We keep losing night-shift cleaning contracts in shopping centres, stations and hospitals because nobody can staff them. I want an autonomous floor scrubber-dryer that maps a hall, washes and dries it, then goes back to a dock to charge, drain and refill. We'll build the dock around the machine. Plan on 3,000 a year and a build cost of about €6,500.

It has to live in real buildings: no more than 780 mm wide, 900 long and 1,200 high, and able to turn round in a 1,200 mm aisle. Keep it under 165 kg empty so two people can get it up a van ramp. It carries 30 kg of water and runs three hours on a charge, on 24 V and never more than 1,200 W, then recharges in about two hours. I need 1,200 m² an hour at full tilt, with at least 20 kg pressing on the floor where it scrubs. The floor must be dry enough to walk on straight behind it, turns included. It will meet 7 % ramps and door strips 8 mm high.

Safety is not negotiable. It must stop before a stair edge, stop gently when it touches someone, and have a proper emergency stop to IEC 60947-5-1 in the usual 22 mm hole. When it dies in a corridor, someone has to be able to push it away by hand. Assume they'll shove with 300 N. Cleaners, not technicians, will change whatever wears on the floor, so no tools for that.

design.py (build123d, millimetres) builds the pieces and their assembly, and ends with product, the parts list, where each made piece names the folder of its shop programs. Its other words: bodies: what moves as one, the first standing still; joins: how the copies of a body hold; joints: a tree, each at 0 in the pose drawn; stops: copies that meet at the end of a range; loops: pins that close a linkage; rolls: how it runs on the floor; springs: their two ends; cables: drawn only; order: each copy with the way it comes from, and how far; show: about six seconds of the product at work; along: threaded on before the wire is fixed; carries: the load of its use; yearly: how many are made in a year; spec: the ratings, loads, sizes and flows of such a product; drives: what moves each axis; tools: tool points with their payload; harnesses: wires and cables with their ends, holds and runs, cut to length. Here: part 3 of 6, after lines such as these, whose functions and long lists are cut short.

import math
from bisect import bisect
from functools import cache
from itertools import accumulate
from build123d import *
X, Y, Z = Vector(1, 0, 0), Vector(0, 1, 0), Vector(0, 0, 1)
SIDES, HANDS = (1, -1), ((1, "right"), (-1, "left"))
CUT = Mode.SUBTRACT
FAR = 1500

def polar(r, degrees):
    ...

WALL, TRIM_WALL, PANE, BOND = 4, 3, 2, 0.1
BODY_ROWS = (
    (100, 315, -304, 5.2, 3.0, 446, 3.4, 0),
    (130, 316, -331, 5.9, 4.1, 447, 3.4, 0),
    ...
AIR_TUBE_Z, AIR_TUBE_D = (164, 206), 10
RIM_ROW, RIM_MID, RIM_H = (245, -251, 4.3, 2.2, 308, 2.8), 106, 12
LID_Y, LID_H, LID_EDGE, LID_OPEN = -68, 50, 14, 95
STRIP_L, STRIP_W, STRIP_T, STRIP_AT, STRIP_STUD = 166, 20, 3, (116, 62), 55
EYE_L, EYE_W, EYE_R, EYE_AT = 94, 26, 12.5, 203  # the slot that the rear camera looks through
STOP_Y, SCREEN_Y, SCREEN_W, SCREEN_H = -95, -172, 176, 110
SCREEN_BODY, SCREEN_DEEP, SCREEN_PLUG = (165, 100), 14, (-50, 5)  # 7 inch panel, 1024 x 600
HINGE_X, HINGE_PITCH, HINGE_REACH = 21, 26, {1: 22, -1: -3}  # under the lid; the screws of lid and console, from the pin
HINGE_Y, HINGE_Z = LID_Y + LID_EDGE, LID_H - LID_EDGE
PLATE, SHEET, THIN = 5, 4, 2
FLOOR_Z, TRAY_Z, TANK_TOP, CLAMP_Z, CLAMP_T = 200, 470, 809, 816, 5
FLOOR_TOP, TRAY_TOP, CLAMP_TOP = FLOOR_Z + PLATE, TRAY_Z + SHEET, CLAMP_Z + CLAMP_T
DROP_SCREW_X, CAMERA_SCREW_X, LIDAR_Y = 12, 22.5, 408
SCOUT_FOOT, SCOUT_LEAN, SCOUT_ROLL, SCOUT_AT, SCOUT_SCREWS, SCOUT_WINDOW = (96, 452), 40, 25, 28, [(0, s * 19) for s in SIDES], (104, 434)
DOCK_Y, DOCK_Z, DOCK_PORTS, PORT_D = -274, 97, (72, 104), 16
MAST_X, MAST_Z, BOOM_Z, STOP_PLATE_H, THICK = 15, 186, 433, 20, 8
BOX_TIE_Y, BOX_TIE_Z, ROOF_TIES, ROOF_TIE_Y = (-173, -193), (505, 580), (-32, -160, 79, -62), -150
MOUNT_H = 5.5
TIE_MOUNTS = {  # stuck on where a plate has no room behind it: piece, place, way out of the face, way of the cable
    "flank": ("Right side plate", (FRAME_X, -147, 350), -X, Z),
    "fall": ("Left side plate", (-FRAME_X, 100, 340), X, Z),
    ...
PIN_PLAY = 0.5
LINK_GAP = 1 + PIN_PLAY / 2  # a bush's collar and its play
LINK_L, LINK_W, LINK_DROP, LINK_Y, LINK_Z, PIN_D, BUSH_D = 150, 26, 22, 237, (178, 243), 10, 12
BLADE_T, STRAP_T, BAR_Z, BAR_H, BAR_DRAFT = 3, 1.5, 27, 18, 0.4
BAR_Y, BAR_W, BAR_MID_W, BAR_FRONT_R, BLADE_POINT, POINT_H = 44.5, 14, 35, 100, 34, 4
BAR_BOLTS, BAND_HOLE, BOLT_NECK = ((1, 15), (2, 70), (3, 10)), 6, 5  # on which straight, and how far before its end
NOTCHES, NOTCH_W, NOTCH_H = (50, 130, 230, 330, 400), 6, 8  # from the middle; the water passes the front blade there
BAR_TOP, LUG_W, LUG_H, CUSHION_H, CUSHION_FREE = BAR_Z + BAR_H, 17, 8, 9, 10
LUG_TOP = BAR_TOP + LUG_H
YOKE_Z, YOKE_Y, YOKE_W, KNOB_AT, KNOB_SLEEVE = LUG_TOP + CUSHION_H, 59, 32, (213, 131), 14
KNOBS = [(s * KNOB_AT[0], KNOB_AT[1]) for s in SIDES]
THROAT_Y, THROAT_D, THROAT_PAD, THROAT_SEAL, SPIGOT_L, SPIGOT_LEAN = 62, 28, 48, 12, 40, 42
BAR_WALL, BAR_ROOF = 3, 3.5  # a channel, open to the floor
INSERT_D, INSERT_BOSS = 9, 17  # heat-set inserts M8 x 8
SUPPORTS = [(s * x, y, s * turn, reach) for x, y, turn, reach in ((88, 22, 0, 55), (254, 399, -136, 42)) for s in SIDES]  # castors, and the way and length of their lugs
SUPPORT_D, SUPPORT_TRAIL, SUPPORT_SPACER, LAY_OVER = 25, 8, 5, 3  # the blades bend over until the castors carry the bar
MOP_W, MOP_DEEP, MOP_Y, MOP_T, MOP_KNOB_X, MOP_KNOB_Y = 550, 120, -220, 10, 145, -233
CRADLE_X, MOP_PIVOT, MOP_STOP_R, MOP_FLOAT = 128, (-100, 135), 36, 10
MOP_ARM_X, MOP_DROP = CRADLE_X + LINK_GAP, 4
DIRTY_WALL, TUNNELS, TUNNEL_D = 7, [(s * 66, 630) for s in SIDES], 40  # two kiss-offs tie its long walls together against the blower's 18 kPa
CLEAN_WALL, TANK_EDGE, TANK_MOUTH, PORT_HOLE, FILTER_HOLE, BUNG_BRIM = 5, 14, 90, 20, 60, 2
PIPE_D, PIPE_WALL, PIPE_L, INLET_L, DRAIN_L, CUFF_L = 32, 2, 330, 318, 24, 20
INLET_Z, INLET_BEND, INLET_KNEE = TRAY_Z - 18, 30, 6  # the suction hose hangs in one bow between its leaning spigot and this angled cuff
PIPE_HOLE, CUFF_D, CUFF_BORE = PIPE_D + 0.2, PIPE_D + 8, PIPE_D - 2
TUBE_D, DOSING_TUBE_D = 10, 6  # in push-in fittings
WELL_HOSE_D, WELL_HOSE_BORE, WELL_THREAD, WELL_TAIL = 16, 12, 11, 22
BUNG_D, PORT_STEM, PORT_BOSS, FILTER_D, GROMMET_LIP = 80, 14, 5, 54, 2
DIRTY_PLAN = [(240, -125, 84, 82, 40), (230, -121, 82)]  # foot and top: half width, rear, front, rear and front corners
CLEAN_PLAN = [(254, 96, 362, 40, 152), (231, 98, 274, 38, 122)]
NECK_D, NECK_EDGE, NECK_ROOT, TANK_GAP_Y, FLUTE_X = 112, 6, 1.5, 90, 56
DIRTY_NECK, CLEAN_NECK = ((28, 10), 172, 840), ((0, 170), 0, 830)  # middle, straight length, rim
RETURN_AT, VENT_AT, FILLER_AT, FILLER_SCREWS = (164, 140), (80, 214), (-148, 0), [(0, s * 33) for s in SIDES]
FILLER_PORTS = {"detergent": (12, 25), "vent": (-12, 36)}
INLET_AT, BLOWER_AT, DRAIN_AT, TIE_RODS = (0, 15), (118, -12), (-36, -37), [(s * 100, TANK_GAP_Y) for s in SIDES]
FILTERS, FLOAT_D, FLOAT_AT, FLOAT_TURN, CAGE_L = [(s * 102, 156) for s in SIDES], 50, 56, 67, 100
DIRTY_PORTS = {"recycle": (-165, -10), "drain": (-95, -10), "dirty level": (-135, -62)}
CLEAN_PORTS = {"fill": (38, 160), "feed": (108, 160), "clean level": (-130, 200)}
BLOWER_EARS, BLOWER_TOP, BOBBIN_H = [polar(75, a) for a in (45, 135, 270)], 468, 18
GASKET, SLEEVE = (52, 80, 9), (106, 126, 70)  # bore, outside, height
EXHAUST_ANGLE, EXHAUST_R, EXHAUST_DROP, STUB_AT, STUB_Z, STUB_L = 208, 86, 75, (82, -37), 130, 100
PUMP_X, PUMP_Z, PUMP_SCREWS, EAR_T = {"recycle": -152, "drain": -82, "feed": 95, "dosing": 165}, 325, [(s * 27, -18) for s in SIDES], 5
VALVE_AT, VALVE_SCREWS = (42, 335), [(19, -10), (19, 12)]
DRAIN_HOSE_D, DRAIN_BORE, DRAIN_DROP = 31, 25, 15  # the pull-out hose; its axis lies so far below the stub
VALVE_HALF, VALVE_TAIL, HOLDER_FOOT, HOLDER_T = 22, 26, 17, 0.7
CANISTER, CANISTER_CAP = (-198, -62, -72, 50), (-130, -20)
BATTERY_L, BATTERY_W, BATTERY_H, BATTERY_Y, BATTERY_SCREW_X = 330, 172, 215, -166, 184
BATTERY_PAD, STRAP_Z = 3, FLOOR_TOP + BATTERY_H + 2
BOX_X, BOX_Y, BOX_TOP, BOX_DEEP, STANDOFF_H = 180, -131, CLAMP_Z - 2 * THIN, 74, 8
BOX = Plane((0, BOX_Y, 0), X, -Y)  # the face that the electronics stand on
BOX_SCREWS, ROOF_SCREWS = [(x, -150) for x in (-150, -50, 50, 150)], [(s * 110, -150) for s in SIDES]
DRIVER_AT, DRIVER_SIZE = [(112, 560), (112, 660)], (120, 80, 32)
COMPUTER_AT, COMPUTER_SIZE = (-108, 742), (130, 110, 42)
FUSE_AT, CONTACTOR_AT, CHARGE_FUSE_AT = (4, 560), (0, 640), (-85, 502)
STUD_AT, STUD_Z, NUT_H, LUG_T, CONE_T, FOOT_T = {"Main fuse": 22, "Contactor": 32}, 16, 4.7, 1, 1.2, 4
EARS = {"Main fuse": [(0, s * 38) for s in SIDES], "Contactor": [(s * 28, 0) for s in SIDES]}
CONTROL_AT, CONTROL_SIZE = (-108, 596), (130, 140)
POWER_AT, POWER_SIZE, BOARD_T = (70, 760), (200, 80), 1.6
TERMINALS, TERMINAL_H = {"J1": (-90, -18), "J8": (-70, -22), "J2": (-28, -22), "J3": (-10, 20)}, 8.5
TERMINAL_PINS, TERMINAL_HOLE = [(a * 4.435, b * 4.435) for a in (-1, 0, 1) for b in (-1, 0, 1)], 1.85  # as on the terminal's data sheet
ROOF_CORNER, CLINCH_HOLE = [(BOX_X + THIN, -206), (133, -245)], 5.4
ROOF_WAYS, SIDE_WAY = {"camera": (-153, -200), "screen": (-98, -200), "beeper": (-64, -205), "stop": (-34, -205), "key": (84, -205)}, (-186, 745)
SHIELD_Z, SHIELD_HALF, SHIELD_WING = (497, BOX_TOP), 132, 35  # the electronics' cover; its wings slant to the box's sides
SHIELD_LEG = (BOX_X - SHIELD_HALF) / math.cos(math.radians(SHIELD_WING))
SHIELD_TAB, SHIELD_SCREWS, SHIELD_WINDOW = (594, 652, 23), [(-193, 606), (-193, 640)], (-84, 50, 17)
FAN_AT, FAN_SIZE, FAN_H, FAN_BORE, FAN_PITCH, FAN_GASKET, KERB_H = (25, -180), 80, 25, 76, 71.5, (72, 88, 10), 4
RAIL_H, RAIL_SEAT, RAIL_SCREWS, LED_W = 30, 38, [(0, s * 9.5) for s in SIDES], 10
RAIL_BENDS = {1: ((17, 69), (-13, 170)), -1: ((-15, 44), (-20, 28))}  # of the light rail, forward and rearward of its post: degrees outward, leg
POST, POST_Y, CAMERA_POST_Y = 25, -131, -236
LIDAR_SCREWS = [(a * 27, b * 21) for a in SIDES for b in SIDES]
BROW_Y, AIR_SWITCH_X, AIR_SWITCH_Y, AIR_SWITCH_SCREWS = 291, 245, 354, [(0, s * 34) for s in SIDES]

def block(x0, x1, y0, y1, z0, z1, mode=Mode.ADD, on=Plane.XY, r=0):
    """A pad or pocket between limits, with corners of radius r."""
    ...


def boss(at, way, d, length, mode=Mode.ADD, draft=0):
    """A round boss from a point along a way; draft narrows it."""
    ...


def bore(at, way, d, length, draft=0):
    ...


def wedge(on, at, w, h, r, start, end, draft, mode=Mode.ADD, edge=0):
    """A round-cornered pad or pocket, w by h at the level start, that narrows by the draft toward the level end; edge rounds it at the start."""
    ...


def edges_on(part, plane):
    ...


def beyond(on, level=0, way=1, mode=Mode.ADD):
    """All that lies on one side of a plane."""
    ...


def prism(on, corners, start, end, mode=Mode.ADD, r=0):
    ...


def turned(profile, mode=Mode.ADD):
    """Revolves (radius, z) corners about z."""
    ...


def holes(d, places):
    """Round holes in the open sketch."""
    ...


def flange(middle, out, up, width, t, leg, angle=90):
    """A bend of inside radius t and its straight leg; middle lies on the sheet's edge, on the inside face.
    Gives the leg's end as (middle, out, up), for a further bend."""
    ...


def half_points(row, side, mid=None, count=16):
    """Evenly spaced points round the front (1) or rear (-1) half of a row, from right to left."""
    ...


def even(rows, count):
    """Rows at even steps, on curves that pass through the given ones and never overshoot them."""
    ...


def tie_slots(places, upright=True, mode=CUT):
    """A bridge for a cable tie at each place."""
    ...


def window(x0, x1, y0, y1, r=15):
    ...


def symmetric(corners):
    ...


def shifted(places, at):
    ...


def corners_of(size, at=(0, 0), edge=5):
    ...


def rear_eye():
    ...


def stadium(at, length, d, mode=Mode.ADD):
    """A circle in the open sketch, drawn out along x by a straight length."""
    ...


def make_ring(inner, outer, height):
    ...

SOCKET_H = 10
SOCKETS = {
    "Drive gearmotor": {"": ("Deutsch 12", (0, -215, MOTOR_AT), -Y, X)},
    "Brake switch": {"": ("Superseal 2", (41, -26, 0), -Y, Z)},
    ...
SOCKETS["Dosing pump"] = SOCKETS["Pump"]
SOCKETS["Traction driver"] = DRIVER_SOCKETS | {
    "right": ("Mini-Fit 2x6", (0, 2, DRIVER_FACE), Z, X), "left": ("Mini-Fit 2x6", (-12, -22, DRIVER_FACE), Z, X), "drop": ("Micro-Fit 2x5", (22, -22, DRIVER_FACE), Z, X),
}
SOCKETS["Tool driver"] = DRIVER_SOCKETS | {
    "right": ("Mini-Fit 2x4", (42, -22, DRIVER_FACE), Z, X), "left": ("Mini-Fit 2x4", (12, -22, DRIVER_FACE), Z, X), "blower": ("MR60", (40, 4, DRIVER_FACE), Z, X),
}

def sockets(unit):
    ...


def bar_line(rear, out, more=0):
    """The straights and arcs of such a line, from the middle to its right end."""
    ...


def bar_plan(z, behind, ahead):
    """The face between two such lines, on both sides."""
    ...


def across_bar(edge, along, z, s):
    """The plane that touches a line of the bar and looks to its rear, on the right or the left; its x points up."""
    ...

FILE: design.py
def bolt_seats():
    straights = bar_line(True, 0)[::2]
    return [across_bar(straights[k], straights[k].length - before, BAR_Z + BAR_H / 2, s) for s in SIDES for k, before in BAR_BOLTS]


def round_pad(at, outside, hub):
    """A pad on the squeegee bar, with a groove between its hub and its rim."""
    floor, rim = BAR_TOP + BAR_ROOF, outside / 2 - BAR_WALL
    with BuildPart(mode=Mode.PRIVATE) as groove:
        turned([(hub / 2, LUG_TOP), (hub / 2 + 0.2, floor), (rim - 0.2, floor), (rim, LUG_TOP)])
        fillet(edges_on(groove, Plane.XY.offset(floor)), 1)
    boss((*at, BAR_TOP), Z, outside + 1, LUG_H, draft=2)
    add(Pos(*at) * groove.part, mode=CUT)


@cache
def squeegee_moulding():
    """The channel widens toward the throat in its middle, and gives way when a wing meets a wall."""
    walls, roof = ((BAR_Z, 0), (BAR_TOP, BAR_DRAFT)), ((BAR_TOP, BAR_DRAFT), (BAR_TOP + BAR_ROOF, 0))
    with BuildPart() as bar:
        for ends, mode in ((walls, Mode.ADD), ([(z, -BAR_WALL - out) for z, out in walls], CUT), (roof, Mode.ADD)):
            loft([bar_plan(z, bar_line(True, out, out), bar_line(False, out, out)) for z, out in ends], ruled=True, mode=mode)
        round_pad((0, THROAT_Y), THROAT_PAD, THROAT_D + 2 * BAR_WALL)
        bore((0, THROAT_Y, LUG_TOP), -Z, THROAT_D - 1, LUG_H - BAR_ROOF, draft=2)
        for at in KNOBS:
            round_pad(at, YOKE_W, INSERT_BOSS)
        for x, y, turn, reach in SUPPORTS:
            lug = Plane((x, y, 0)).rotated((0, 0, turn))
            wedge(lug, (0, (reach - LUG_W / 2) / 2), LUG_W, reach + LUG_W / 2, 8, BAR_TOP, LUG_TOP, 1)
            wedge(lug, (0, reach / 2 + 2), LUG_W - 7, reach - 12, 2.5, BAR_TOP + BAR_ROOF, LUG_TOP, -2, CUT, edge=1)
        for x, y, *_ in KNOBS + SUPPORTS:
            bore((x, y, BAR_TOP), Z, INSERT_D, LUG_H)
    return bar.part


def make_squeegee_bar():
    with BuildPart() as bar:
        add(squeegee_moulding())
        bore((0, THROAT_Y, BAR_TOP), Z, THROAT_D, LUG_H)
        for seat in bolt_seats():
            bore(seat.offset(1).origin, -seat.z_dir, 5.5, BAR_W + 2)
    return bar.part


def band_sizes(rear, strap):
    """A blade or its clamp strap: how far it lies from the bar, thickness, foot, top, how far it runs past the bar's ends, and its holes."""
    if strap:
        return BLADE_T, STRAP_T, BAR_Z, BAR_TOP - 1, 0, BAND_HOLE if rear else BOLT_NECK + 0.6
    return 0, BLADE_T, 0, BAR_TOP - 1, BLADE_POINT * rear, BAND_HOLE if rear else 8


def make_band(rear, strap):
    out, t, foot, top, more, hole = band_sizes(rear, strap)
    middle = Wire(bar_line(rear, out + t / 2, more))
    with BuildPart() as band:
        extrude(bar_plan(foot, bar_line(rear, out, more), bar_line(rear, out + t, more)), top - foot, dir=Z)
        if strap:  # it is handled at each change of blades
            chamfer([e for z in (foot, top) for e in edges_on(band, Plane.XY.offset(z)) if e.length > 2 * t], 0.3)
        for seat in bolt_seats():
            if strap and not rear:  # square, for the bolts' necks
                block(-hole / 2, hole / 2, -hole / 2, hole / 2, -BAR_W - 6, 0, CUT, seat)
            else:
                bore(seat.offset(6).origin, -seat.z_dir, hole, BAR_W + 12)
        for s in SIDES:
            if more:
                prism(across_bar(middle, middle.length, 0, s), [(POINT_H, 0), (top, 0), (top, s * more)], -t, t, CUT)
            for along in () if rear or strap else NOTCHES:
                block(0, NOTCH_H, -NOTCH_W / 2, NOTCH_W / 2, -t, t, CUT, across_bar(middle, along, 0, s))
    return band.part


def make_blade_bolt():
    with BuildPart() as bolt:
        turned([(0, -30), (2, -30), (2.5, -29.5), (2.5, 0), (6.5, 0), (6.5, 0.8), (3.5, 2.5), (0, 3)])
        block(-BOLT_NECK / 2, BOLT_NECK / 2, -BOLT_NECK / 2, BOLT_NECK / 2, -3.5, 0)
    return bolt.part


def make_blade_nut():
    with BuildPart() as nut:
        turned([(2.5, 0), (5, 0), (5, 1), (9.6, 1), (10, 1.4), (10, 4.6), (9.6, 5), (2.5, 5)])
    return nut.part


def make_support_nut():
    with BuildPart() as nut:
        turned([(4, 0), (8, 0), (8, 2), (14.6, 2), (15, 2.4), (15, 7.6), (14.6, 8), (4, 8)])
    return nut.part


def make_star_knob(d, thread, stud):
    with BuildPart() as knob:
        with BuildSketch(Plane.XY.offset(14)):
            Circle(d / 2)
            with PolarLocations(d / 2 + 3, 6):
                Circle(7, mode=CUT)
        extrude(amount=12)
        boss((0, 0, 0), Z, 18, 14)
        boss((0, 0, 0), -Z, thread, stud)
    return knob.part


def make_support_stem():
    with BuildPart() as stem:
        turned([(0, 26.5), (6, 26.5), (6, 28), (4, 28), (4, 32.2), (8, 32.2), (8, 33.5), (4, 33.5), (4, 60), (0, 60)])
        add(Pos(0, 0, 33.5) * make_nut(8, 13, 3.5))
    return stem.part


def make_support_fork():
    axle = SUPPORT_D / 2
    with BuildPart() as fork:
        turned([(4.05, 28.1), (11, 28.1), (11, 32.1), (4.05, 32.1)])
        for s in SIDES:
            prism(Plane.YZ, [(-6, 30), (-SUPPORT_TRAIL - 6, axle - 4), (-SUPPORT_TRAIL + 3, axle - 4), (6, 30)], s * 6.5, s * 8.5, r=1)
        boss((-10, -SUPPORT_TRAIL, axle), X, 4, 20)
    return fork.part


def make_bobbin(d, height, thread, stud, hole=0):
    """A rubber mount or buffer with a stud below, and perhaps a nut in its top."""
    with BuildPart() as bobbin:
        boss((0, 0, 0), Z, d, height)
        boss((0, 0, 0), -Z, thread, stud)
        if hole:
            bore((0, 0, height), -Z, thread, hole)
    return bobbin.part


def make_mop_pad():
    """Microfibre, with a pocket at each end for the plate."""
    with BuildPart() as pad:
        block(-MOP_W / 2, MOP_W / 2, -MOP_DEEP / 2, MOP_DEEP / 2, 0, MOP_T, r=8)
        fillet(pad.edges().group_by(Axis.Z)[-1], 5)
        for s in SIDES:
            block(s * (MOP_W / 2 - 60), s * (MOP_W / 2 - 16), -38, 48, MOP_T, MOP_T + PLATE + 3, r=4)
        block(20 - MOP_W / 2, MOP_W / 2 - 20, -34, 44, MOP_T, MOP_T + PLATE, CUT)
    return pad.part


def make_mop_plate():
    with BuildPart() as plate:
        block(20.5 - MOP_W / 2, MOP_W / 2 - 20.5, -33.5, 43.5, MOP_T, MOP_T + PLATE, r=10)
        with Locations(*[(s * MOP_KNOB_X, MOP_KNOB_Y - MOP_Y) for s in SIDES]):
            Hole(2.5)
    return plate.part


def make_mop_bracket():
    foot, arm, (y, z) = MOP_T + PLATE, MOP_ARM_X, MOP_PIVOT
    with BuildPart() as bracket:
        with BuildSketch(Plane.XY.offset(foot)):
            Polygon(*symmetric([(165, -250), (165, -218), (arm - SHEET, -218), (arm - SHEET, -178)]), align=None)
            holes(6, [(s * MOP_KNOB_X, MOP_KNOB_Y) for s in SIDES])
        extrude(amount=SHEET)
        flange((0, -250, foot + SHEET), -Y, Z, 330, SHEET, 22)
        for s in SIDES:
            root = flange((s * (arm - SHEET), -195, foot + SHEET), X * s, Z, 34, SHEET, 20)[0].Z
            with BuildSketch(Plane.YZ.offset(s * (arm + SHEET / 2))):
                Polygon((-212, root), (-178, root), (y + 16, z - 14), (y + 16, z + 50), (y - 20, z + 50), (y - 24, z + 4), align=None)
                holes(BUSH_D, [MOP_PIVOT])
                ends = [Vector(y, z) + Vector(*polar(MOP_STOP_R, 90 + a)) for a in (-MOP_DROP, MOP_FLOAT)]
                SlotCenterPoint((ends[0] + ends[1]) / 2, ends[1] + (ends[0] - ends[1]).normalized() * 0.4, 9.5, mode=CUT)
            extrude(amount=SHEET / 2, both=True)
    return bracket.part


# ================================================================ tanks and plumbing
def tank_plan(z, sizes, inset):
    """A round-cornered plan with two upright stiffening flutes in each long wall."""
    half, rear, front, rear_r, front_r = sizes
    with BuildSketch(Plane.XY.offset(z)) as plan:
        Polygon(*symmetric([(half, rear), (half, front)]), align=None)
        fillet(plan.vertices().group_by(Axis.Y)[0], rear_r)
        fillet(plan.vertices().group_by(Axis.Y)[-1], front_r)
        with Locations(*[(s * FLUTE_X, y) for s in SIDES for y in (rear - 12, front + 12)]):
            Circle(20, mode=CUT)
        fillet([v for v in plan.vertices() if abs(v.X) < 75 and not rear + 0.1 < v.Y < front - 0.1], 24)
        if inset:
            offset(amount=-inset)
    return plan.sketch.face()


def tank_body(plans, neck, tunnels, wall=0):
    """The mould parts across y, through the middle of the neck, where the kiss-offs meet."""
    at, length, rim = neck
    share = wall / (TANK_TOP - TRAY_TOP)
    lean = math.hypot(1, (plans[0][2] - plans[1][2]) / (TANK_TOP - TRAY_TOP))
    ends = []
    for z, near, other in ((TRAY_TOP + wall, *plans), (TANK_TOP - wall, *plans[::-1])):
        sizes = [a + (b - a) * share for a, b in zip(near, other)]
        sizes[2] -= wall * (lean - 1)
        ends.append((z, sizes))
    with BuildPart() as shape:
        if tunnels:
            prism(Plane.XZ, symmetric([(sizes[0] - wall, z) for z, sizes in ends]), -FAR, FAR)
            prism(Plane.YZ, [(sizes[2] - wall, z) for z, sizes in ends] + [(sizes[1] + wall, z) for z, sizes in ends[::-1]], -FAR, FAR, Mode.INTERSECT)
            for side, r in ((0, plans[0][3]), (-1, plans[0][4])):
                fillet(shape.edges().filter_by(Plane.XY, reverse=True).group_by(Axis.Y)[side], r - wall)
        else:
            loft([tank_plan(z, sizes, wall) for z, sizes in ends], ruled=True)
        fillet([e for f in shape.faces().filter_by(Plane.XY) for e in f.edges()], TANK_EDGE - wall)
        with BuildSketch(Plane.XY.offset(TANK_TOP - wall)):
            stadium(at, length, NECK_D - 2 * wall)
        extrude(amount=rim - TANK_TOP)
        shoulder = shape.faces().filter_by(Plane.XY).sort_by(Axis.Z)[-2]
        fillet(shoulder.inner_wires()[0].edges(), NECK_ROOT + wall)
        if wall < NECK_EDGE:
            fillet(shape.edges().group_by(Axis.Z)[-1], NECK_EDGE - wall)
        for x, z in tunnels:
            for s in SIDES:
                bore((x, at[1], z), Y * s, TUNNEL_D + 2 * wall, 150, draft=-2)
    return shape.part


DIRTY_HOLES = ([], [(at, PORT_HOLE) for at in DIRTY_PORTS.values()] + [(at, PIPE_HOLE) for at in (INLET_AT, BLOWER_AT, DRAIN_AT)])
CLEAN_HOLES = ([(RETURN_AT, PORT_HOLE), (VENT_AT, PORT_HOLE)] + [(at, FILTER_HOLE) for at in FILTERS], [(at, PORT_HOLE) for at in CLEAN_PORTS.values()])


def make_tank(plans, neck, tunnels, openings, wall):
    with BuildPart() as tank:
        add(tank_body(plans, neck, tunnels))
        add(tank_body(plans, neck, tunnels, wall), mode=CUT)
        with BuildPart(mode=CUT):
            with BuildSketch(Plane.XY.offset(neck[2])):
                stadium(*neck[:2], TANK_MOUTH)
            extrude(amount=-wall - 1)
            for z, way, some in zip((TANK_TOP, TRAY_TOP), (-Z, Z), openings):
                for at, d in some:
                    boss((*at, z), way, d, wall + 1)
    return tank.part


def make_bung(length):
    """Shuts a tank's mouth. The fingers go under its brim or round its bars, which also stiffen its floor."""
    with BuildPart() as bung:
        for z, d, height, mode in ((BUNG_BRIM, BUNG_D + 0.3, -12, Mode.ADD), (BUNG_BRIM, NECK_D - 2, 3, Mode.ADD), (BUNG_BRIM + 3, BUNG_D - 5.5, -12, CUT)):
            with BuildSketch(Plane.XY.offset(z)):
                stadium((0, 0), length, d)
            extrude(amount=height, taper=1.5, mode=mode)
        chamfer(bung.edges().group_by(Axis.Z)[0], 1.5)
        with BuildSketch(Plane.XY.offset(BUNG_BRIM - 9)):
            with GridLocations(43, 0, length // 43 + 1, 1):
                Rectangle(2.8, BUNG_D - 3)
        extrude(amount=28, taper=1)
    return bung.part


def make_tank_cap():
    return make_bung(CLEAN_NECK[1])


def make_tank_lid():
    return make_bung(DIRTY_NECK[1])


def make_mouth_seal(length):
    """An edge trim round the mouth; only its lip, 1 thick and drawn free, touches the bung."""
    with BuildPart() as seal:
        for inner, outer, z, height in ((TANK_MOUTH - 3, TANK_MOUTH + 8, -GROMMET_LIP, GROMMET_LIP), (TANK_MOUTH - 3, TANK_MOUTH + 0.6, 0, 8), (BUNG_D - 0.8, TANK_MOUTH - 3, 2, 1)):
            with BuildSketch(Plane.XY.offset(z)):
                stadium((0, 0), length, outer)
                stadium((0, 0), length, inner, CUT)
            extrude(amount=height)
    return seal.part


def make_grommet(pipe, hole, length):
    """Drawn free: it is squeezed between the pipe and the hole."""
    inner, outer = pipe / 2 - 0.3, hole / 2 + 0.4
    with BuildPart() as grommet:
        turned([(inner, -GROMMET_LIP), (hole / 2 + 3, -GROMMET_LIP), (hole / 2 + 3, 0), (outer, 0), (outer, length), (inner, length)])
    return grommet.part


def make_inlet_bag():
    """A mesh sock whose collar is stretched over the inlet's elbow."""
    r = PIPE_D / 2 - 0.3
    with BuildPart() as bag:
        turned([(r, 0), (30, 0), (30, 62), (0, 62), (0, 60), (28, 60), (28, 4), (r + 2, 4), (r + 2, 14), (r, 14)])
        for k in range(3):
            block(-40, 40, -7, 7, 16, 56, CUT, Plane.XY.rotated((0, 0, 60 * k)))
    return bag.part


def make_inlet_elbow():
    """Turns the incoming water away from the float."""
    with BuildPart() as elbow:
        boss((0, 0, -CUFF_L), Z, CUFF_D, CUFF_L + 38)
        boss((0, 0, 19), -X, PIPE_D, 36)
        bore((0, 0, 0), -Z, PIPE_D - 0.6, CUFF_L)
        bore((0, 0, 0), Z, PIPE_D - 2, 34)
        bore((0, 0, 19), -X, PIPE_D - 5, 36)
    return elbow.part


def make_float_cage():
    """A head whose slit socket a clip holds on the blower's standpipe. The ball lies 53 below its seat in an open cage, out of the air's way, until the water lifts it."""
    with BuildPart() as cage:
        block(-20, 20, -20, FLOAT_AT + 20, 0, 26, r=19)
        boss((0, 0, 0), -Z, CUFF_D - 0.6, 20)
        block(-CUFF_D / 2, CUFF_D / 2, -1, 1, -20, -3, CUT)
        boss((0, FLOAT_AT, 3), -Z, FLOAT_D + 16, CAGE_L + 3)
        block(-17, 17, -17, FLOAT_AT + 17, 3, 23, CUT, r=16)
        bore((0, 0, 0), -Z, PIPE_D - 0.04, 20)
        bore((0, 0, 0), Z, PIPE_D - 4, 3)
        bore((0, FLOAT_AT, 0), Z, PIPE_D, 3)
        bore((0, FLOAT_AT, 0), -Z, FLOAT_D + 11, CAGE_L - 3)
        bore((0, FLOAT_AT, -CAGE_L), Z, 4, 3)
        for k in range(3):
            block(-34, 34, -11, 11, 8 - CAGE_L, -3, CUT, Plane((0, FLOAT_AT, 0)).rotated((0, 0, 60 * k)))
    return cage.part


def make_ball(d):
    with BuildPart() as ball:
        Sphere(d / 2)
    return ball.part

def tank_stem(top):
    """Screws into a boss in a tank's wall, and seals under its collar."""
    turned([(0, -34), (10, -34), (10, -PORT_BOSS - 4), (12, -PORT_BOSS - 4), (12, -PORT_BOSS), (PORT_STEM / 2, -PORT_BOSS), (PORT_STEM / 2, top), (0, top)])


def make_tank_elbow():
    with BuildPart() as elbow:
        tank_stem(10)
        boss((0, 0, -26), Y, TUBE_D + 4, 14)
        collet((0, 14, -26), Y)
        bore((0, 0, -26), Y, TUBE_D - 3, 14)
        bore((0, 0, -31), Z, 10, 41)
    return elbow.part


def make_level_sensor():
    with BuildPart() as sensor:
        tank_stem(10)
        boss((0, 0, 10), Z, 12, 290)
        sockets("Level sensor")
    return sensor.part


def make_filter_cartridge():
    r = FILTER_D / 2
    with BuildPart() as cartridge:
        turned([(0, -200), (r - 1, -200), (r - 1, -12), (r, -10), (r, GROMMET_LIP), (r + 7, GROMMET_LIP), (r + 7, 5), (18, 7), (18, 30), (0, 30)])
        for s in SIDES:
            collet((s * 9, -14, 22), -Y)
        bore((0, 0, -196), Z, 30, 222)
    return cartridge.part


def exhaust_end():
    return Vector(*BLOWER_AT, BLOWER_TOP - EXHAUST_DROP) + Vector(*polar(EXHAUST_R, EXHAUST_ANGLE))


def make_blower():
    with BuildPart() as blower:
        turned([(18, 0), (60, 0), (64, -4), (64, -62), (38, -62), (38, -121), (34, -125), (0, -125), (0, -56), (56, -56), (56, -6), (18, -6)])
        level = TRAY_Z - BOBBIN_H - BLOWER_TOP
        for x, y in BLOWER_EARS:
            boss((x * 0.94, y * 0.94, level), -Z, 22, 4)
            bore((x, y, level), -Z, 5.5, 4)
        horn = Plane.XY.rotated((0, 0, EXHAUST_ANGLE))
        for wall, mode in ((0, Mode.ADD), (2, CUT)):
            block(57 - 3 * wall, EXHAUST_R + 17 - wall, wall - 17, 17 - wall, wall - 50, -20 - wall, mode, horn)
            boss((*polar(EXHAUST_R, EXHAUST_ANGLE), -EXHAUST_DROP), Z, PIPE_D - 2 * wall, EXHAUST_DROP - 46, mode)
        sockets("Blower")
    return blower.part


def collet(at, way, tube=TUBE_D):
    """A push-in fitting, and the passage behind it."""
    boss(at, way, tube + 4, 14)
    bore(Vector(at) + way * 4, way, tube, 10)
    bore(Vector(at) - way * 10, way, tube - 3, 14)


def make_tank_breather():
    r = PORT_STEM / 2
    with BuildPart() as breather:
        turned([(4, -10), (r, -10), (r, GROMMET_LIP), (13, GROMMET_LIP), (13, 24), (0, 24), (0, 22), (4, 22)])
        bore((-13, 0, 20), X, 4, 26)
    return breather.part


def make_detergent_filler():
    """A capped cup under the lid. It drains into the canister, which vents back into it: when that is full, the cup stays full."""
    with BuildPart() as filler:
        block(-9, 9, -40, 40, 0, 3.3, r=8)
        turned([(0, 0), (10, 0), (10, 18), (25, 18), (25, 50), (27, 50), (27, 60), (0, 60), (0, 58), (23, 58), (23, 21), (0, 21)])
        for x, z in FILLER_PORTS.values():
            collet((x, 22, z), Y)
        for x, y in FILLER_SCREWS:
            bore((x, y, 0), Z, 5.5, 4)
    return filler.part


def make_pump(tube=TUBE_D):
    """Seen from its foot, it draws at the left port and delivers at the right."""
    with BuildPart() as pump:
        block(-20, 20, -36, 36, 0, 10, r=5)
        block(-33, 33, -26, -10, 0, EAR_T, r=5)
        boss((0, -40, 27), Y, 40, 55)
        block(-25, 25, 12, 48, 6, 50, r=5)
        for s in SIDES:
            collet((s * 13, 48, 27), Y, tube)
        bore((-17, 38, 27), X, 9, 34)
        for x, y in PUMP_SCREWS:
            bore((-x, y, 0), Z, 5.5, EAR_T)
        sockets("Pump")
    return pump.part


def make_solenoid_valve():
    with BuildPart() as valve:
        block(-12, 12, -20, 20, 0, 46, r=3)
        block(-14, 14, -42, -20, 4, 36, r=3)
        block(-25, 0, -16, 18, 0, EAR_T, r=4)
        collet((0, 20, 16), Y, DOSING_TUBE_D)
        for at, way in (((0, 20, 36), Y), ((0, 0, 46), Z), ((6, 0, 20), X)):
            collet(at, way)
        block(-5, 5, -5, 12, 13, 40, CUT)
        for x, y in VALVE_SCREWS:
            bore((-x, y, 0), Z, 5.5, EAR_T)
        sockets("Solenoid valve")
    return valve.part


def make_detergent_canister():
    (left, right, rear, front), (x, y) = CANISTER, CANISTER_CAP
    with BuildPart() as canister:
        block(left, right, rear, front, FLOOR_TOP, FLOOR_TOP + 168, r=18)
        fillet(canister.edges().filter_by(Plane.XY), 8)
        boss((x, y, FLOOR_TOP + 168), Z, 42, 20)
        block(left + 3, right - 3, rear + 3, front - 3, FLOOR_TOP + 3, FLOOR_TOP + 165, CUT, r=16)
        bore((x, y, FLOOR_TOP + 160), Z, 34, 24)
        collet((x + 19, y, FLOOR_TOP + 178), Vector(*polar(1, 50)), DOSING_TUBE_D)
        for s in SIDES:
            collet((x + s * 8, y + 17, FLOOR_TOP + 178), Y)
        sockets("Detergent canister")
    return canister.part


def make_dock_port():
    """A self-closing bulkhead coupling, with a push-in port behind."""
    with BuildPart() as port:
        turned([(5.5, 2.5), (10, 2.5), (11, 0), (PORT_D / 2, 0), (PORT_D / 2, -28), (TUBE_D / 2, -28), (TUBE_D / 2, -18), (3.5, -18), (3.5, -15), (5.5, -15)])
    return port.part


def angled_mouth():
    return Plane((0, 0, -INLET_KNEE), X, -Z).rotated((-INLET_BEND, 0, 0)).offset(INLET_KNEE)


def make_angled_cuff():
    """The suction hose's upper cuff; the inlet pipe ends at its origin."""
    mouth, mitre = angled_mouth(), Plane((0, 0, -INLET_KNEE)).rotated((-INLET_BEND / 2, 0, 0))
    with BuildPart() as cuff:
        for at, way, side in (((0, 0, CUFF_L), -Z, -1), (mouth.origin, -mouth.z_dir, 1)):
            with BuildPart():
                boss(at, way, CUFF_D, 2 * CUFF_L)
                bore(at, way, CUFF_BORE, 2 * CUFF_L)
                beyond(mitre, way=side, mode=CUT)
    return cuff.part


def make_drain_elbow():
    """The drain hose's moulded cuff. The stub ends at its origin, and the hose leaves it toward the rear."""
    axis = Vector(0, 0, -DRAIN_DROP)
    with BuildPart() as elbow:
        boss((0, 0, 15), -Z, CUFF_D, DRAIN_DROP + 34)
        boss(axis, -Y, DRAIN_HOSE_D + 4, 38)
        bore((0, 0, 0), Z, PIPE_D - 0.6, 15)
        bore((0, 0, 0), -Z, PIPE_D - 2 * PIPE_WALL, DRAIN_DROP + 13)
        bore(axis, -Y, DRAIN_BORE, 38)
        bore(axis - Y * 20, -Y, DRAIN_HOSE_D, 18)
    return elbow.part


def make_drain_valve():
    """A ball valve on the hose's free end: its spout along z, its stem toward -x. A ferrule crimps the hose onto its tail."""
    r, hose, end = DRAIN_BORE / 2, DRAIN_HOSE_D / 2, VALVE_HALF + VALVE_TAIL
    with BuildPart() as valve:
        turned([(10, end), (r, end), (r, VALVE_HALF), (hose + 1, VALVE_HALF), (hose + 1, 4 - end), (hose, 4 - end), (hose, -VALVE_HALF), (r, -VALVE_HALF), (r, -end), (10, -end)])
        boss((-14, 0, 0), -X, 15, 12)
        bore((0, 0, 0), -X, 8.1, 26)
        add(make_ball(28.2), mode=CUT)
    return valve.part


def make_drain_lever():
    """Ball, stem and wing handle; shut as drawn."""
    with BuildPart() as lever:
        Sphere(14)
        boss((0, 0, 0), -X, 8, 30)
        block(-42, -26.1, -18, 18, -5, 5, r=4)
        bore((0, -20, 0), Y, 20, 40)
    return lever.part


def make_hose_holder():
    """A spring clip round the valve's spout, open toward -y."""
    with BuildPart() as holder:
        for inset, mode in ((0, Mode.ADD), (HOLDER_T, CUT)):
            boss((0, 0, -7), Z, DRAIN_BORE + 2 * (HOLDER_T - inset), 14, mode)
            block(inset - 6, 6 - inset, 0, HOLDER_FOOT - inset, -7, 7, mode)
        block(-10, 10, -20, 0, -7, 7, CUT)
        bore((0, 0, 0), Y, 4.5, HOLDER_FOOT)
    return holder.part


def make_well_drain():
    """Its barbed tail takes a hose of 12 bore."""
    r, end = WELL_HOSE_BORE / 2, -WELL_THREAD - WELL_TAIL
    barbs = [corner for k in range(3) for corner in ((r - 0.4, end + 6 * k), (r + 0.5, end + 6 * k + 6))]
    with BuildPart() as drain:
        turned([(4.5, 1.5), (4.5, end), *barbs, (r, end + 18), (r, -WELL_THREAD), (PORT_D / 2, -WELL_THREAD), (PORT_D / 2, 0), (12, 0), (12, 1.5)])
    return drain.part


def make_air_tube(z):
    """Lies round half the nose, plugged at both ends; its stem passes the cover and pushes over the air switch's barb."""
    row = min(even(BODY_ROWS, 200), key=lambda r: abs(r[0] - z))
    grown = (z, row[1] + AIR_TUBE_D / 2 - 0.5, *row[2:5], row[5] + AIR_TUBE_D / 2 - 0.5, row[6], 0)
    curve = Edge.make_spline([Vector(p.X, p.Y) for p in half_points(grown, 1, count=32)[1:17]])
    with BuildLine() as arcs:
        way = curve % 0
        for k in range(8):
            way = TangentArc(curve @ (k / 8), curve @ ((k + 1) / 8), tangent=way) % 1
    line = arcs.wire()
    stem = Vector(AIR_SWITCH_X, AIR_SWITCH_Y + 1)
    tee = min((line @ (k / 400) for k in range(401)), key=lambda p: abs(p.X - stem.X))
    with BuildPart() as tube:
        for d, stem_d, short, mode in ((AIR_TUBE_D, 7, 0.5, Mode.ADD), (AIR_TUBE_D - 4, 4, 5, CUT)):
            path = line.trim(short / line.length, 1 - short / line.length)
            with BuildSketch(Plane(path @ 0, z_dir=path % 0)):
                Circle(d / 2)
            sweep(path=path, mode=mode)
            boss(stem, Y, stem_d, tee.Y - stem.Y, mode)
    return tube.part


# ================================================================ electrics
BOARD_SCREWS = corners_of(CONTROL_SIZE, CONTROL_AT) + corners_of(POWER_SIZE, POWER_AT) + [CONTROL_AT] + corners_of((10, POWER_SIZE[1]), POWER_AT)[:2]
DRIVER_SCREWS, COMPUTER_SCREWS, FAN_SCREWS = corners_of(DRIVER_SIZE, edge=6)[::3], corners_of(COMPUTER_SIZE, edge=6), corners_of((FAN_PITCH, FAN_PITCH), edge=0)
# Every unit is screwed on from the open side of the box, into clinch nuts; both fuses lie across
FUSES = {"Main fuse": FUSE_AT, "Charge fuse": CHARGE_FUSE_AT}
UNIT_SCREWS = [p for at in DRIVER_AT for p in shifted(DRIVER_SCREWS, at)] + shifted(COMPUTER_SCREWS, COMPUTER_AT) + shifted(EARS["Contactor"], CONTACTOR_AT)
UNIT_SCREWS += [p for at in FUSES.values() for p in shifted([ear[::-1] for ear in EARS["Main fuse"]], at)]
STUDS = {fuse: shifted([(s * STUD_AT["Main fuse"], 0) for s in SIDES], at) for fuse, at in FUSES.items()}
STUDS["Contactor"] = shifted([(0, s * STUD_AT["Contactor"]) for s in SIDES], CONTACTOR_AT)
SHIELD_Y = CAMERA_POST_Y - SHEET - 2.5  # leaves room for the ties round the post


def make_electronics_box():
    """Aluminium, to spread the drivers' heat. The fan blows in through its roof, and the air leaves at its open foot."""
    half, foot = BOX_X - THIN, TRAY_TOP + 2 * THIN
    with BuildPart() as box:
        with BuildSketch(BOX):
            Polygon(*symmetric([(half, foot), (half, BOX_TOP)]), align=None)
            holes(4.2, BOARD_SCREWS)
            holes(CLINCH_HOLE, UNIT_SCREWS)
        extrude(amount=-THIN)
        flange((0, BOX_Y, foot), -Z, -Y, 2 * half - 8, THIN, 28)
        root = flange((0, BOX_Y, BOX_TOP), Z, -Y, 2 * half - 8, THIN, 4)[0].Y
        with BuildSketch(Plane.XY.offset(CLAMP_Z - THIN)):
            Polygon(*symmetric([*ROOF_CORNER[::-1], (BOX_X + THIN, root)]), align=None)
            holes(FAN_BORE, [FAN_AT])
            holes(CLINCH_HOLE, shifted(FAN_SCREWS, FAN_AT))
            holes(8.7, ROOF_SCREWS)
            holes(PORT_HOLE, ROOF_WAYS.values())
            tie_slots([(x, ROOF_TIE_Y) for x in ROOF_TIES], upright=False)
        extrude(amount=THIN)
        for s in SIDES:
            flange((s * half, BOX_Y, (foot + BOX_TOP) / 2), X * s, -Y, BOX_TOP - foot - 6, THIN, BOX_DEEP - THIN)
        for x, y in BOX_SCREWS:
            bore((x, y, TRAY_TOP), Z, 8.7, THIN)
        with BuildSketch(Plane.YZ):
            tie_slots([(y, z) for y in BOX_TIE_Y for z in BOX_TIE_Z], upright=False, mode=Mode.ADD)
            for places, d in ((SHIELD_SCREWS, CLINCH_HOLE), ([SIDE_WAY], PORT_HOLE)):
                with Locations(*places):
                    Circle(d / 2)
        extrude(amount=FAR, both=True, mode=CUT)
    return box.part


def make_electronics_cover():
    """Shuts the box from behind, and lets the radio through; the rear camera stands out of its window."""
    (low, high), (tab_low, tab_high, tab), (left, right, half) = SHIELD_Z, SHIELD_TAB, SHIELD_WINDOW
    with BuildPart() as cover:
        with BuildSketch(Plane.XZ.offset(-SHIELD_Y)):
            Polygon(*symmetric([(SHIELD_HALF, low), (SHIELD_HALF, high)]), align=None)
            window(left, right, rear_eye() - half, rear_eye() + half, 6)
        extrude(amount=THIN)
        for s in SIDES:
            end, out, up = flange((s * SHIELD_HALF, SHIELD_Y, (low + high) / 2), X * s, Y, high - low, THIN, SHIELD_LEG, SHIELD_WING)
            flange((end.X, end.Y, (tab_low + tab_high) / 2), out, up, tab_high - tab_low, THIN, tab, 90 - SHIELD_WING)
        for y, z in SHIELD_SCREWS:
            bore((-FAR, y, z), X, 5, 2 * FAR)
    return cover.part


def make_cooling_fan():
    with BuildPart() as fan:
        block(-FAN_SIZE / 2, FAN_SIZE / 2, -FAN_SIZE / 2, FAN_SIZE / 2, 0, FAN_H, r=4)
        bore((0, 0, 0), Z, FAN_BORE, FAN_H)
        boss((0, 0, 0), Z, 32, FAN_H - 2)
        for k in range(4):
            block(0, FAN_BORE / 2 + 1, -1.5, 1.5, 0, 3, on=Plane.XY.rotated((0, 0, 45 + 90 * k)))
        for k in range(7):
            block(13, FAN_BORE / 2 - 2, -10, 10, -0.6, 0.6, on=Plane(Rot(0, 0, k * 360 / 7) * Pos(0, 0, 14) * Rot(45, 0, 0)))
        for x, y in FAN_SCREWS:
            bore((x, y, 0), Z, 4.5, FAN_H)
    return fan.part


def make_case(unit, size, screws):
    """A finned aluminium case with its sockets on the lid; its corners are cut back to the base for the screws."""
    w, h, deep = size
    with BuildPart() as case:
        block(-w / 2, w / 2, -h / 2, h / 2, 0, deep, r=4)
        with BuildSketch(Plane.XY.offset(10)):
            with GridLocations(8, h, int(w / 8) - 4, 2):
                Rectangle(4, 10)
        extrude(amount=deep, mode=CUT)
        for x, y in screws:
            block(x - 6, x + 6, y - 6, y + 6, FOOT_T, deep, CUT)
            bore((x, y, 0), Z, 4.5, FOOT_T)
        sockets(unit)
    return case.part


def make_studded(unit, w, h, deep):
    """A fuse holder or contactor, between two M5 studs, on a foot with two ears."""
    with BuildPart() as part:
        with BuildSketch():
            SlotCenterPoint((0, 0), EARS[unit][0], 12)
            holes(4.5, EARS[unit])
        extrude(amount=FOOT_T)
        block(-16, 16, -STUD_AT[unit] - 9, STUD_AT[unit] + 9, 0, STUD_Z - 4, r=4)
        block(-w / 2, w / 2, -h / 2, h / 2, 0, deep, r=4)
        for s in SIDES:
            boss((0, s * STUD_AT[unit], 0), Z, 11, STUD_Z)
            boss((0, s * STUD_AT[unit], 0), Z, 5, STUD_Z + 10)
        if unit in SOCKETS:
            sockets(unit)
    return part.part


def make_power_terminal():
    with BuildPart() as terminal:
        block(-5, 5, -5, 5, 0, TERMINAL_H)
        for x, y in TERMINAL_PINS:
            block(x - 0.55, x + 0.55, y - 0.55, y + 0.55, -3, 0)
        bore((0, 0, TERMINAL_H), -Z, 5, TERMINAL_H - 1)
    return terminal.part


def make_light_rail():
    with BuildPart() as rail:
        block(0, THIN, -RAIL_SEAT / 2, RAIL_SEAT / 2, -RAIL_H / 2, RAIL_H / 2)
        for way, bends in RAIL_BENDS.items():
            end, out, up = Vector(0, way * RAIL_SEAT / 2), Y * way, -X
            for angle, leg in bends:
                if angle * up.X < 0:
                    end, up = end - up * THIN, -up
                end, out, up = flange(end, out, up, RAIL_H, THIN, leg, abs(angle))
        for y, z in RAIL_SCREWS:
            bore((0, y, z), X, 4.5, THIN)
    return rail.part


def on_rail(way, back):
    """The light rail's outer face, so far back from its front (1) or rear (-1) end; y is up."""
    at, turn, heading = Vector(THIN / 2, way * RAIL_SEAT / 2), 0, lambda a: Vector(*polar(1, way * (90 - a)))
    for angle, leg in RAIL_BENDS[way]:
        at += heading(turn + angle / 2) * polar(3 * THIN, abs(angle) / 2)[1] + heading(turn := turn + angle) * leg
    out = heading(turn + 90)
    return Plane(at - heading(turn) * back + out * THIN / 2, Z.cross(out), out)


LED_CAP = on_rail(-1, 8)
SOCKETS |= {side.title() + " light strip": {"": ("Micro-Fit 2x1", LED_CAP.from_local_coords((0, s * (LED_W / 2 + SOCKET_H), 4)), Z * s, LED_CAP.z_dir)} for s, side in HANDS}


def make_light_strip(side):
    """A flexible strip of LEDs without gaps, stuck along the whole rail; its socket stands at the rear end."""
    section = make_light_rail().faces().sort_by(Axis.Z)[-1].moved(Pos(0, 0, -RAIL_H / 2))
    with BuildPart() as strip:
        with BuildSketch():
            add(section.moved(Pos(THIN, 0)))
            add(section, mode=CUT)
        extrude(amount=LED_W / 2, both=True)
        sockets(side + " light strip")
    return strip.part


def make_rail_pad():
    with BuildPart() as pad:
        block(-10, 10, -10, 10, -12, 0)
    return pad.part


def make_board(size, screws, terminals=()):
    with BuildPart() as board:
        with BuildSketch():
            Rectangle(*size)
            holes(3.2, screws)
            for at in terminals:
                holes(TERMINAL_HOLE, shifted(TERMINAL_PINS, at))
        extrude(amount=BOARD_T)
    return board.part


def board_screws(size, at):
    return [(x - at[0], z - at[1]) for x, z in BOARD_SCREWS if abs(x - at[0]) < size[0] / 2 and abs(z - at[1]) < size[1] / 2]


def make_battery():
    with BuildPart() as battery:
        block(-BATTERY_L / 2, BATTERY_L / 2, -BATTERY_W / 2, BATTERY_W / 2, 0, BATTERY_H, r=8)
        fillet(battery.edges().group_by(Axis.Z)[-1], 4)
        for s in SIDES:  # grips
            block(s * (BATTERY_L / 2 - 12), s * BATTERY_L, -50, 50, BATTERY_H - 50, BATTERY_H - 25, CUT)
        sockets("Battery")
    return battery.part


def make_battery_pad():
    with BuildPart() as pad:
        block(-150, 150, -15, 15, 0, BATTERY_PAD)
    return pad.part


def make_lidar():
    with BuildPart() as lidar:
        block(-33, 33, -28, 28, 0, 4, r=5)
        block(-25, 25, -16, 16, 4, 42, r=3)
        block(-20, 20, -26, 26, 4, 42, r=5)
        turned([(0, 42), (26, 42), (26, 50), (24, 52), (22, 76), (19, 80), (0, 80)])
        sockets("Lidar")
        for x, y in LIDAR_SCREWS:
            bore((x, y, 0), Z, 5.5, 4)
    return lidar.part


def make_depth_camera():
    with BuildPart() as camera:
        block(-45, 45, -12.5, 12.5, 0, 25, r=8)
        for x, d in ((-28, 10), (-10, 7), (12, 8), (28, 10)):  # two imagers, projector, colour lens
            bore((x, 0, 24), Z, d, 1)
        sockets("Depth camera")
        for s in SIDES:
            bore((s * CAMERA_SCREW_X, 0, 0), Z, 3, 7)
    return camera.part


def make_drop_sensor():
    with BuildPart() as sensor:
        block(-18, 18, -12, 12, 0, 18, r=3)
        for s in SIDES:
            bore((s * 7, -12, 9), Y, 8, 1)
            bore((s * DROP_SCREW_X, 0, 0), Z, 3, 7)
        sockets("Drop sensor")
    return sensor.part


def make_floor_sensor():
    with BuildPart() as sensor:
        block(-6, 6, -25, 25, 0, FOOT_T, r=5)
        block(-14, 14, -12, 12, 0, 18, r=3)
        for s, at in zip(SIDES, SCOUT_SCREWS):
            bore((s * 6, 0, 17), Z, 9, 1)
            bore(at, Z, 4.5, FOOT_T)
        sockets("Floor sensor")
    return sensor.part


def make_air_switch():
    with BuildPart() as switch:
        block(-17, 17, -44, 44, -26, 0, r=6)
        for s in SIDES:
            y = s * (AIR_TUBE_Z[1] - AIR_TUBE_Z[0]) / 2
            boss((0, y, 0), Z, 4.2, 7)
            boss((0, y, 7), Z, 5, 6, draft=7)
            bore((0, y, 13), -Z, 2, 20)
        for x, y in AIR_SWITCH_SCREWS:
            bore((x, y, 0), -Z, 4.5, 3)
            bore((x, y, -3), -Z, 9, 23)
        sockets("Air switch")
    return switch.part


def make_touch_screen():
    w, h = SCREEN_BODY
    with BuildPart() as screen:
        block(-SCREEN_W / 2, SCREEN_W / 2, -SCREEN_H / 2, SCREEN_H / 2, 0, 2, r=6)
        block(-w / 2, w / 2, -h / 2, h / 2, -SCREEN_DEEP, 0, r=1)
        sockets("Touch screen")
    return screen.part


def make_stop_button():
    with BuildPart() as button:
        turned([(0, -38), (11, -38), (11, 0), (15, 0), (15, 6), (11, 8), (12, 20), (20, 25), (20, 33), (16, 37), (0, 38)])
        sockets("Stop button")
    return button.part


def make_key_switch():
    with BuildPart() as switch:
        turned([(0, -38), (11, -38), (11, 0), (14.5, 0), (14.5, 3), (9, 5), (0, 5)])
        block(-1, 1, -4, 4, -10, 5, CUT)
        sockets("Key switch")
    return switch.part


def make_beeper():
    with BuildPart() as beeper:
        turned([(0, -42), (11, -42), (11, 0), (14.5, 0), (14.5, 6), (13, 8), (0, 8)])
        for at in (polar(7, 60 * k) for k in range(6)):
            bore((*at, 8), -Z, 3, 3)
        sockets("Beeper")
    return beeper.part


def make_hinge_leaf(fixed):
    """Half of a concealed friction hinge, about x; the fixed half stands on a foot, and has the pin and a bar that stops the other."""
    foot = RIM_H - HINGE_Z
    with BuildPart() as leaf:
        if fixed:
            block(-20, 20, -12, 11, foot, foot + 5, r=2)
            for s in SIDES:
                boss((s * 7.1, 0, 0), X * s, 16, 10)
                prism(Plane.YZ, [(0, -6), (6.5, -11), (6.5, foot + 5), (11, foot + 5), (11, -4), (6, 3)], s * 7.1, s * 17.1)
            bar = [Vector(*polar(r, LID_OPEN)) + Vector(*polar(side, LID_OPEN - 90)) for r, side in ((5.5, 1.95), (8.5, 1.95), (7.5, -4), (5.5, -4))]
            prism(Plane.YZ, [(p.X, p.Y) for p in bar], -8, 8)
        else:
            boss((-7, 0, 0), X, 10, 14)
            block(-7, 7, 0, 16, -5, -2)
            block(-20, 20, 14, 29, -5, -2, r=2)
        boss((-10, 0, 0), X, 5 if fixed else 5.02, 20, Mode.ADD if fixed else CUT)
        for s in SIDES:
            bore((s * HINGE_PITCH / 2, HINGE_REACH[-1 if fixed else 1], foot if fixed else -5), Z, 4 if fixed else 4.6, 5)
    return leaf.part


def make_tie_mount():
    with BuildPart() as mount:
        block(-10, 10, -10, 10, 0, 1.5, r=2)
        block(-5, 5, -3, 3, 0, MOUNT_H)
        block(-3, 3, -3, 3, 1.5, MOUNT_H - 1.5, CUT)
    return mount.part


def make_contact_strip():
    with BuildPart() as strip:
        with BuildSketch():
            RectangleRounded(STRIP_L, STRIP_W, 4)
        extrude(amount=STRIP_T)
    return strip.part


def make_rear_window():
    with BuildPart() as pane:
        with BuildSketch():
            RectangleRounded(EYE_L, EYE_W, EYE_R)
        extrude(amount=PANE)
    return pane.part


# ================================================================ made pieces that share a shape
def make_rear_blade():
    return make_band(rear=True, strap=False)


def make_front_blade():
    return make_band(rear=False, strap=False)


def make_rear_blade_strap():
    return make_band(rear=True, strap=True)


def make_front_blade_strap():
    return make_band(rear=False, strap=True)


def make_dirty_water_tank():
    return make_tank(DIRTY_PLAN, DIRTY_NECK, TUNNELS, DIRTY_HOLES, DIRTY_WALL)


def make_clean_water_tank():
    return make_tank(CLEAN_PLAN, CLEAN_NECK, (), CLEAN_HOLES, CLEAN_WALL)


def make_inlet_pipe():
    return make_ring(PIPE_D - 2 * PIPE_WALL, PIPE_D, INLET_L)


def make_standpipe():
    return make_ring(PIPE_D - 2 * PIPE_WALL, PIPE_D, PIPE_L)


def make_drain_stub():
    return make_ring(PIPE_D - 2 * PIPE_WALL, PIPE_D, DRAIN_L)


def make_blower_gasket():
    return make_ring(*GASKET)


def make_sound_sleeve():
    return make_ring(*SLEEVE)


def make_throat_seal():
    return make_ring(THROAT_D, THROAT_PAD, THROAT_SEAL)


def make_knob_cushion():
    return make_ring(KNOB_SLEEVE, YOKE_W, CUSHION_FREE)


def make_exhaust_stub():
    return make_ring(PIPE_D - 2 * PIPE_WALL, PIPE_D, STUB_L)


def make_fan_gasket():
    return make_ring(*FAN_GASKET)


def make_control_board():
    return make_board(CONTROL_SIZE, board_screws(CONTROL_SIZE, CONTROL_AT))


def make_power_board():
    return make_board(POWER_SIZE, board_screws(POWER_SIZE, POWER_AT), TERMINALS.values())


# ================================================================ fasteners
def hex_socket(top, across, depth):
    with BuildSketch(Plane.XY.offset(top)) as recess:
        RegularPolygon(across / 2, 6, major_radius=False)
    extrude(recess.sketch, -depth, mode=CUT)


HEADS = {  # across, high, key
    "ISO4762": {4: (7, 4, 3), 5: (8.5, 5, 4), 6: (10, 6, 5), 8: (13, 8, 6)},
    "ISO7380": {3: (5.7, 1.65, 2), 4: (7.6, 2.2, 2.5), 5: (9.5, 2.75, 3), 6: (10.5, 3.3, 4), 8: (14, 4.4, 5)},
    "TAPPING": {4.2: (8, 3.4, 2.5)},
}


def make_screw(standard, d, length):
    (across, high, key), r = HEADS[standard][d], d / 2
    shoulder, crown = {"ISO4762": (0.9, 0.45), "ISO7380": (0.25, 0.22), "TAPPING": (0.6, 0.33)}[standard]
    tip = [(0.4, -length), (r, 0.8 * d - length)] if standard == "TAPPING" else [(r - 0.5, -length), (r, 0.5 - length)]
    with BuildPart() as screw:
        turned([(0, -length), *tip, (r, 0), (across / 2, 0), (across / 2, shoulder * high), (crown * across, high), (0, high)])
        hex_socket(high, key, high * 0.55)
    return screw.part


def make_nut(d, across, high):
    with BuildPart() as nut:
        with BuildSketch():
            RegularPolygon(across / 2, 6, major_radius=False)
            holes(d, [(0, 0)])
        extrude(amount=high)
    return nut.part


def make_lock_nut(d, across, high, overall):
    with BuildPart() as nut:
        add(make_nut(d, across, high))
        add(make_ring(d, across - 1, overall))
    return nut.part


def make_rod(d, length):
    with BuildPart() as rod:
        boss((0, 0, 0), Z, d, length)
        chamfer(rod.edges().sort_by(Axis.Z)[-1], 0.6)
    return rod.part


def make_collared(hole, shank, length, collar, high):
    """A clinch nut, rivet nut, stud or rod: the shank below z = 0, the collar above."""
    with BuildPart() as part:
        boss((0, 0, 0), -Z, shank, length)
        if high:
            boss((0, 0, 0), Z, collar, high)
        if hole:
            Hole(hole / 2)
    return part.part


# ================================================================ where each copy goes, in the order of assembly
PLACES, BODIES, JOINS, JOINTS, LOOPS, SPRINGS, SCREW_KINDS = {}, {"frame": []}, [], [], [], [], {}
HERE = Location()


def put(piece, place=HERE, body="frame"):
    """Adds a copy of a piece to a body, and gives the copy's name."""
    PLACES.setdefault(piece, []).append(place)
    BODIES.setdefault(body, []).append(copy := f"{piece}-{len(PLACES[piece])}")
    return copy


def frame_of(copy):
    piece, number = copy.rsplit("-", 1)
    return Plane(PLACES[piece][int(number) - 1])


def facing(at, out, right=None):
    return Plane(origin=Vector(at), x_dir=right, z_dir=out).location


def ahead(x, y, z):
    return facing((x, y, z), Y, -X)


def step(copies, way=None, travel=60, **more):
    return {"put": [copies] if isinstance(copies, str) else copies, **({"from": tuple(way), "travel": travel} if way is not None else {}), **more}


def steered(copies, *moves):
    """A step of several straight moves, from the copies' place outward."""
    return step(copies, path=[tuple(move) for move in moves])


def group(name, steps, way, travel, *then):
    return [{"group": name, "steps": steps}, steered("@" + name, way * travel, *then) if then else step("@" + name, way, travel)]


def join(copies, to, how):
    JOINS.extend([copy, to, how] for copy in ([copies] if isinstance(copies, str) else copies))
    return copies


def screws(standard, d, length, on, places, body="frame", lock="thread lock"):
    """The step that drives screws at places on a plane; their heads bear on it."""
    on = on if isinstance(on, Plane) else Plane(on)
    size = f"{d}x{length}" if standard == "TAPPING" else f"M{d}x{length}"
    name = {"ISO4762": "Cap screw", "ISO7380": "Button screw", "TAPPING": "Tapping screw"}[standard] + " " + size
    if standard == "ISO4762" or d >= 6:
        name += ", " + lock
    SCREW_KINDS[name] = f"{standard} {size}"
    return step([put(name, on.location * Pos(*p), body) for p in places], on.z_dir, length + 2)


def cover_screws(on, places):
    """Screws that pass through ABS are bought with a polyamide patch to DIN 267-28, since an adhesive would crack it."""
    return screws("ISO4762", 4, 10, on, places, lock="nylon patch")


def hinge(name, on, moves, at, axis, **more):
    JOINTS.append({"name": name, "type": "hinge", "on": on, "moves": moves, "at": tuple(at), "axis": tuple(axis), **more})


def pinned(kind, at, way, body="frame", then=()):
    """A clevis pin whose head bears at a point, and its clip."""
    head = facing(at, way, -Y)
    pin = put(kind, head, body)
    clip = join(put("Pin clip", head * Pos(0, 0, -PIN_GRIP[kind] - PIN_PLAY - 1.02), body), pin, "snap")
    return [steered(pin, way * (PIN_GRIP[kind] + 9), *then), step(clip, Y, 16)]


PIN_GRIP = {"Short pin": 2 * PLATE + 1, "Actuator pin": 2 * (MAST_X + PLATE) + PIN_PLAY, "Long pin": 2 * (MAST_X + 2 * PLATE + LINK_GAP) + PIN_PLAY}


def stick_mounts(piece):
    return [step(join(put("Tie mount", facing(at, out, along)), piece + "-1", "glue"), out, 20) for on, at, out, along in TIE_MOUNTS.values() if on == piece]
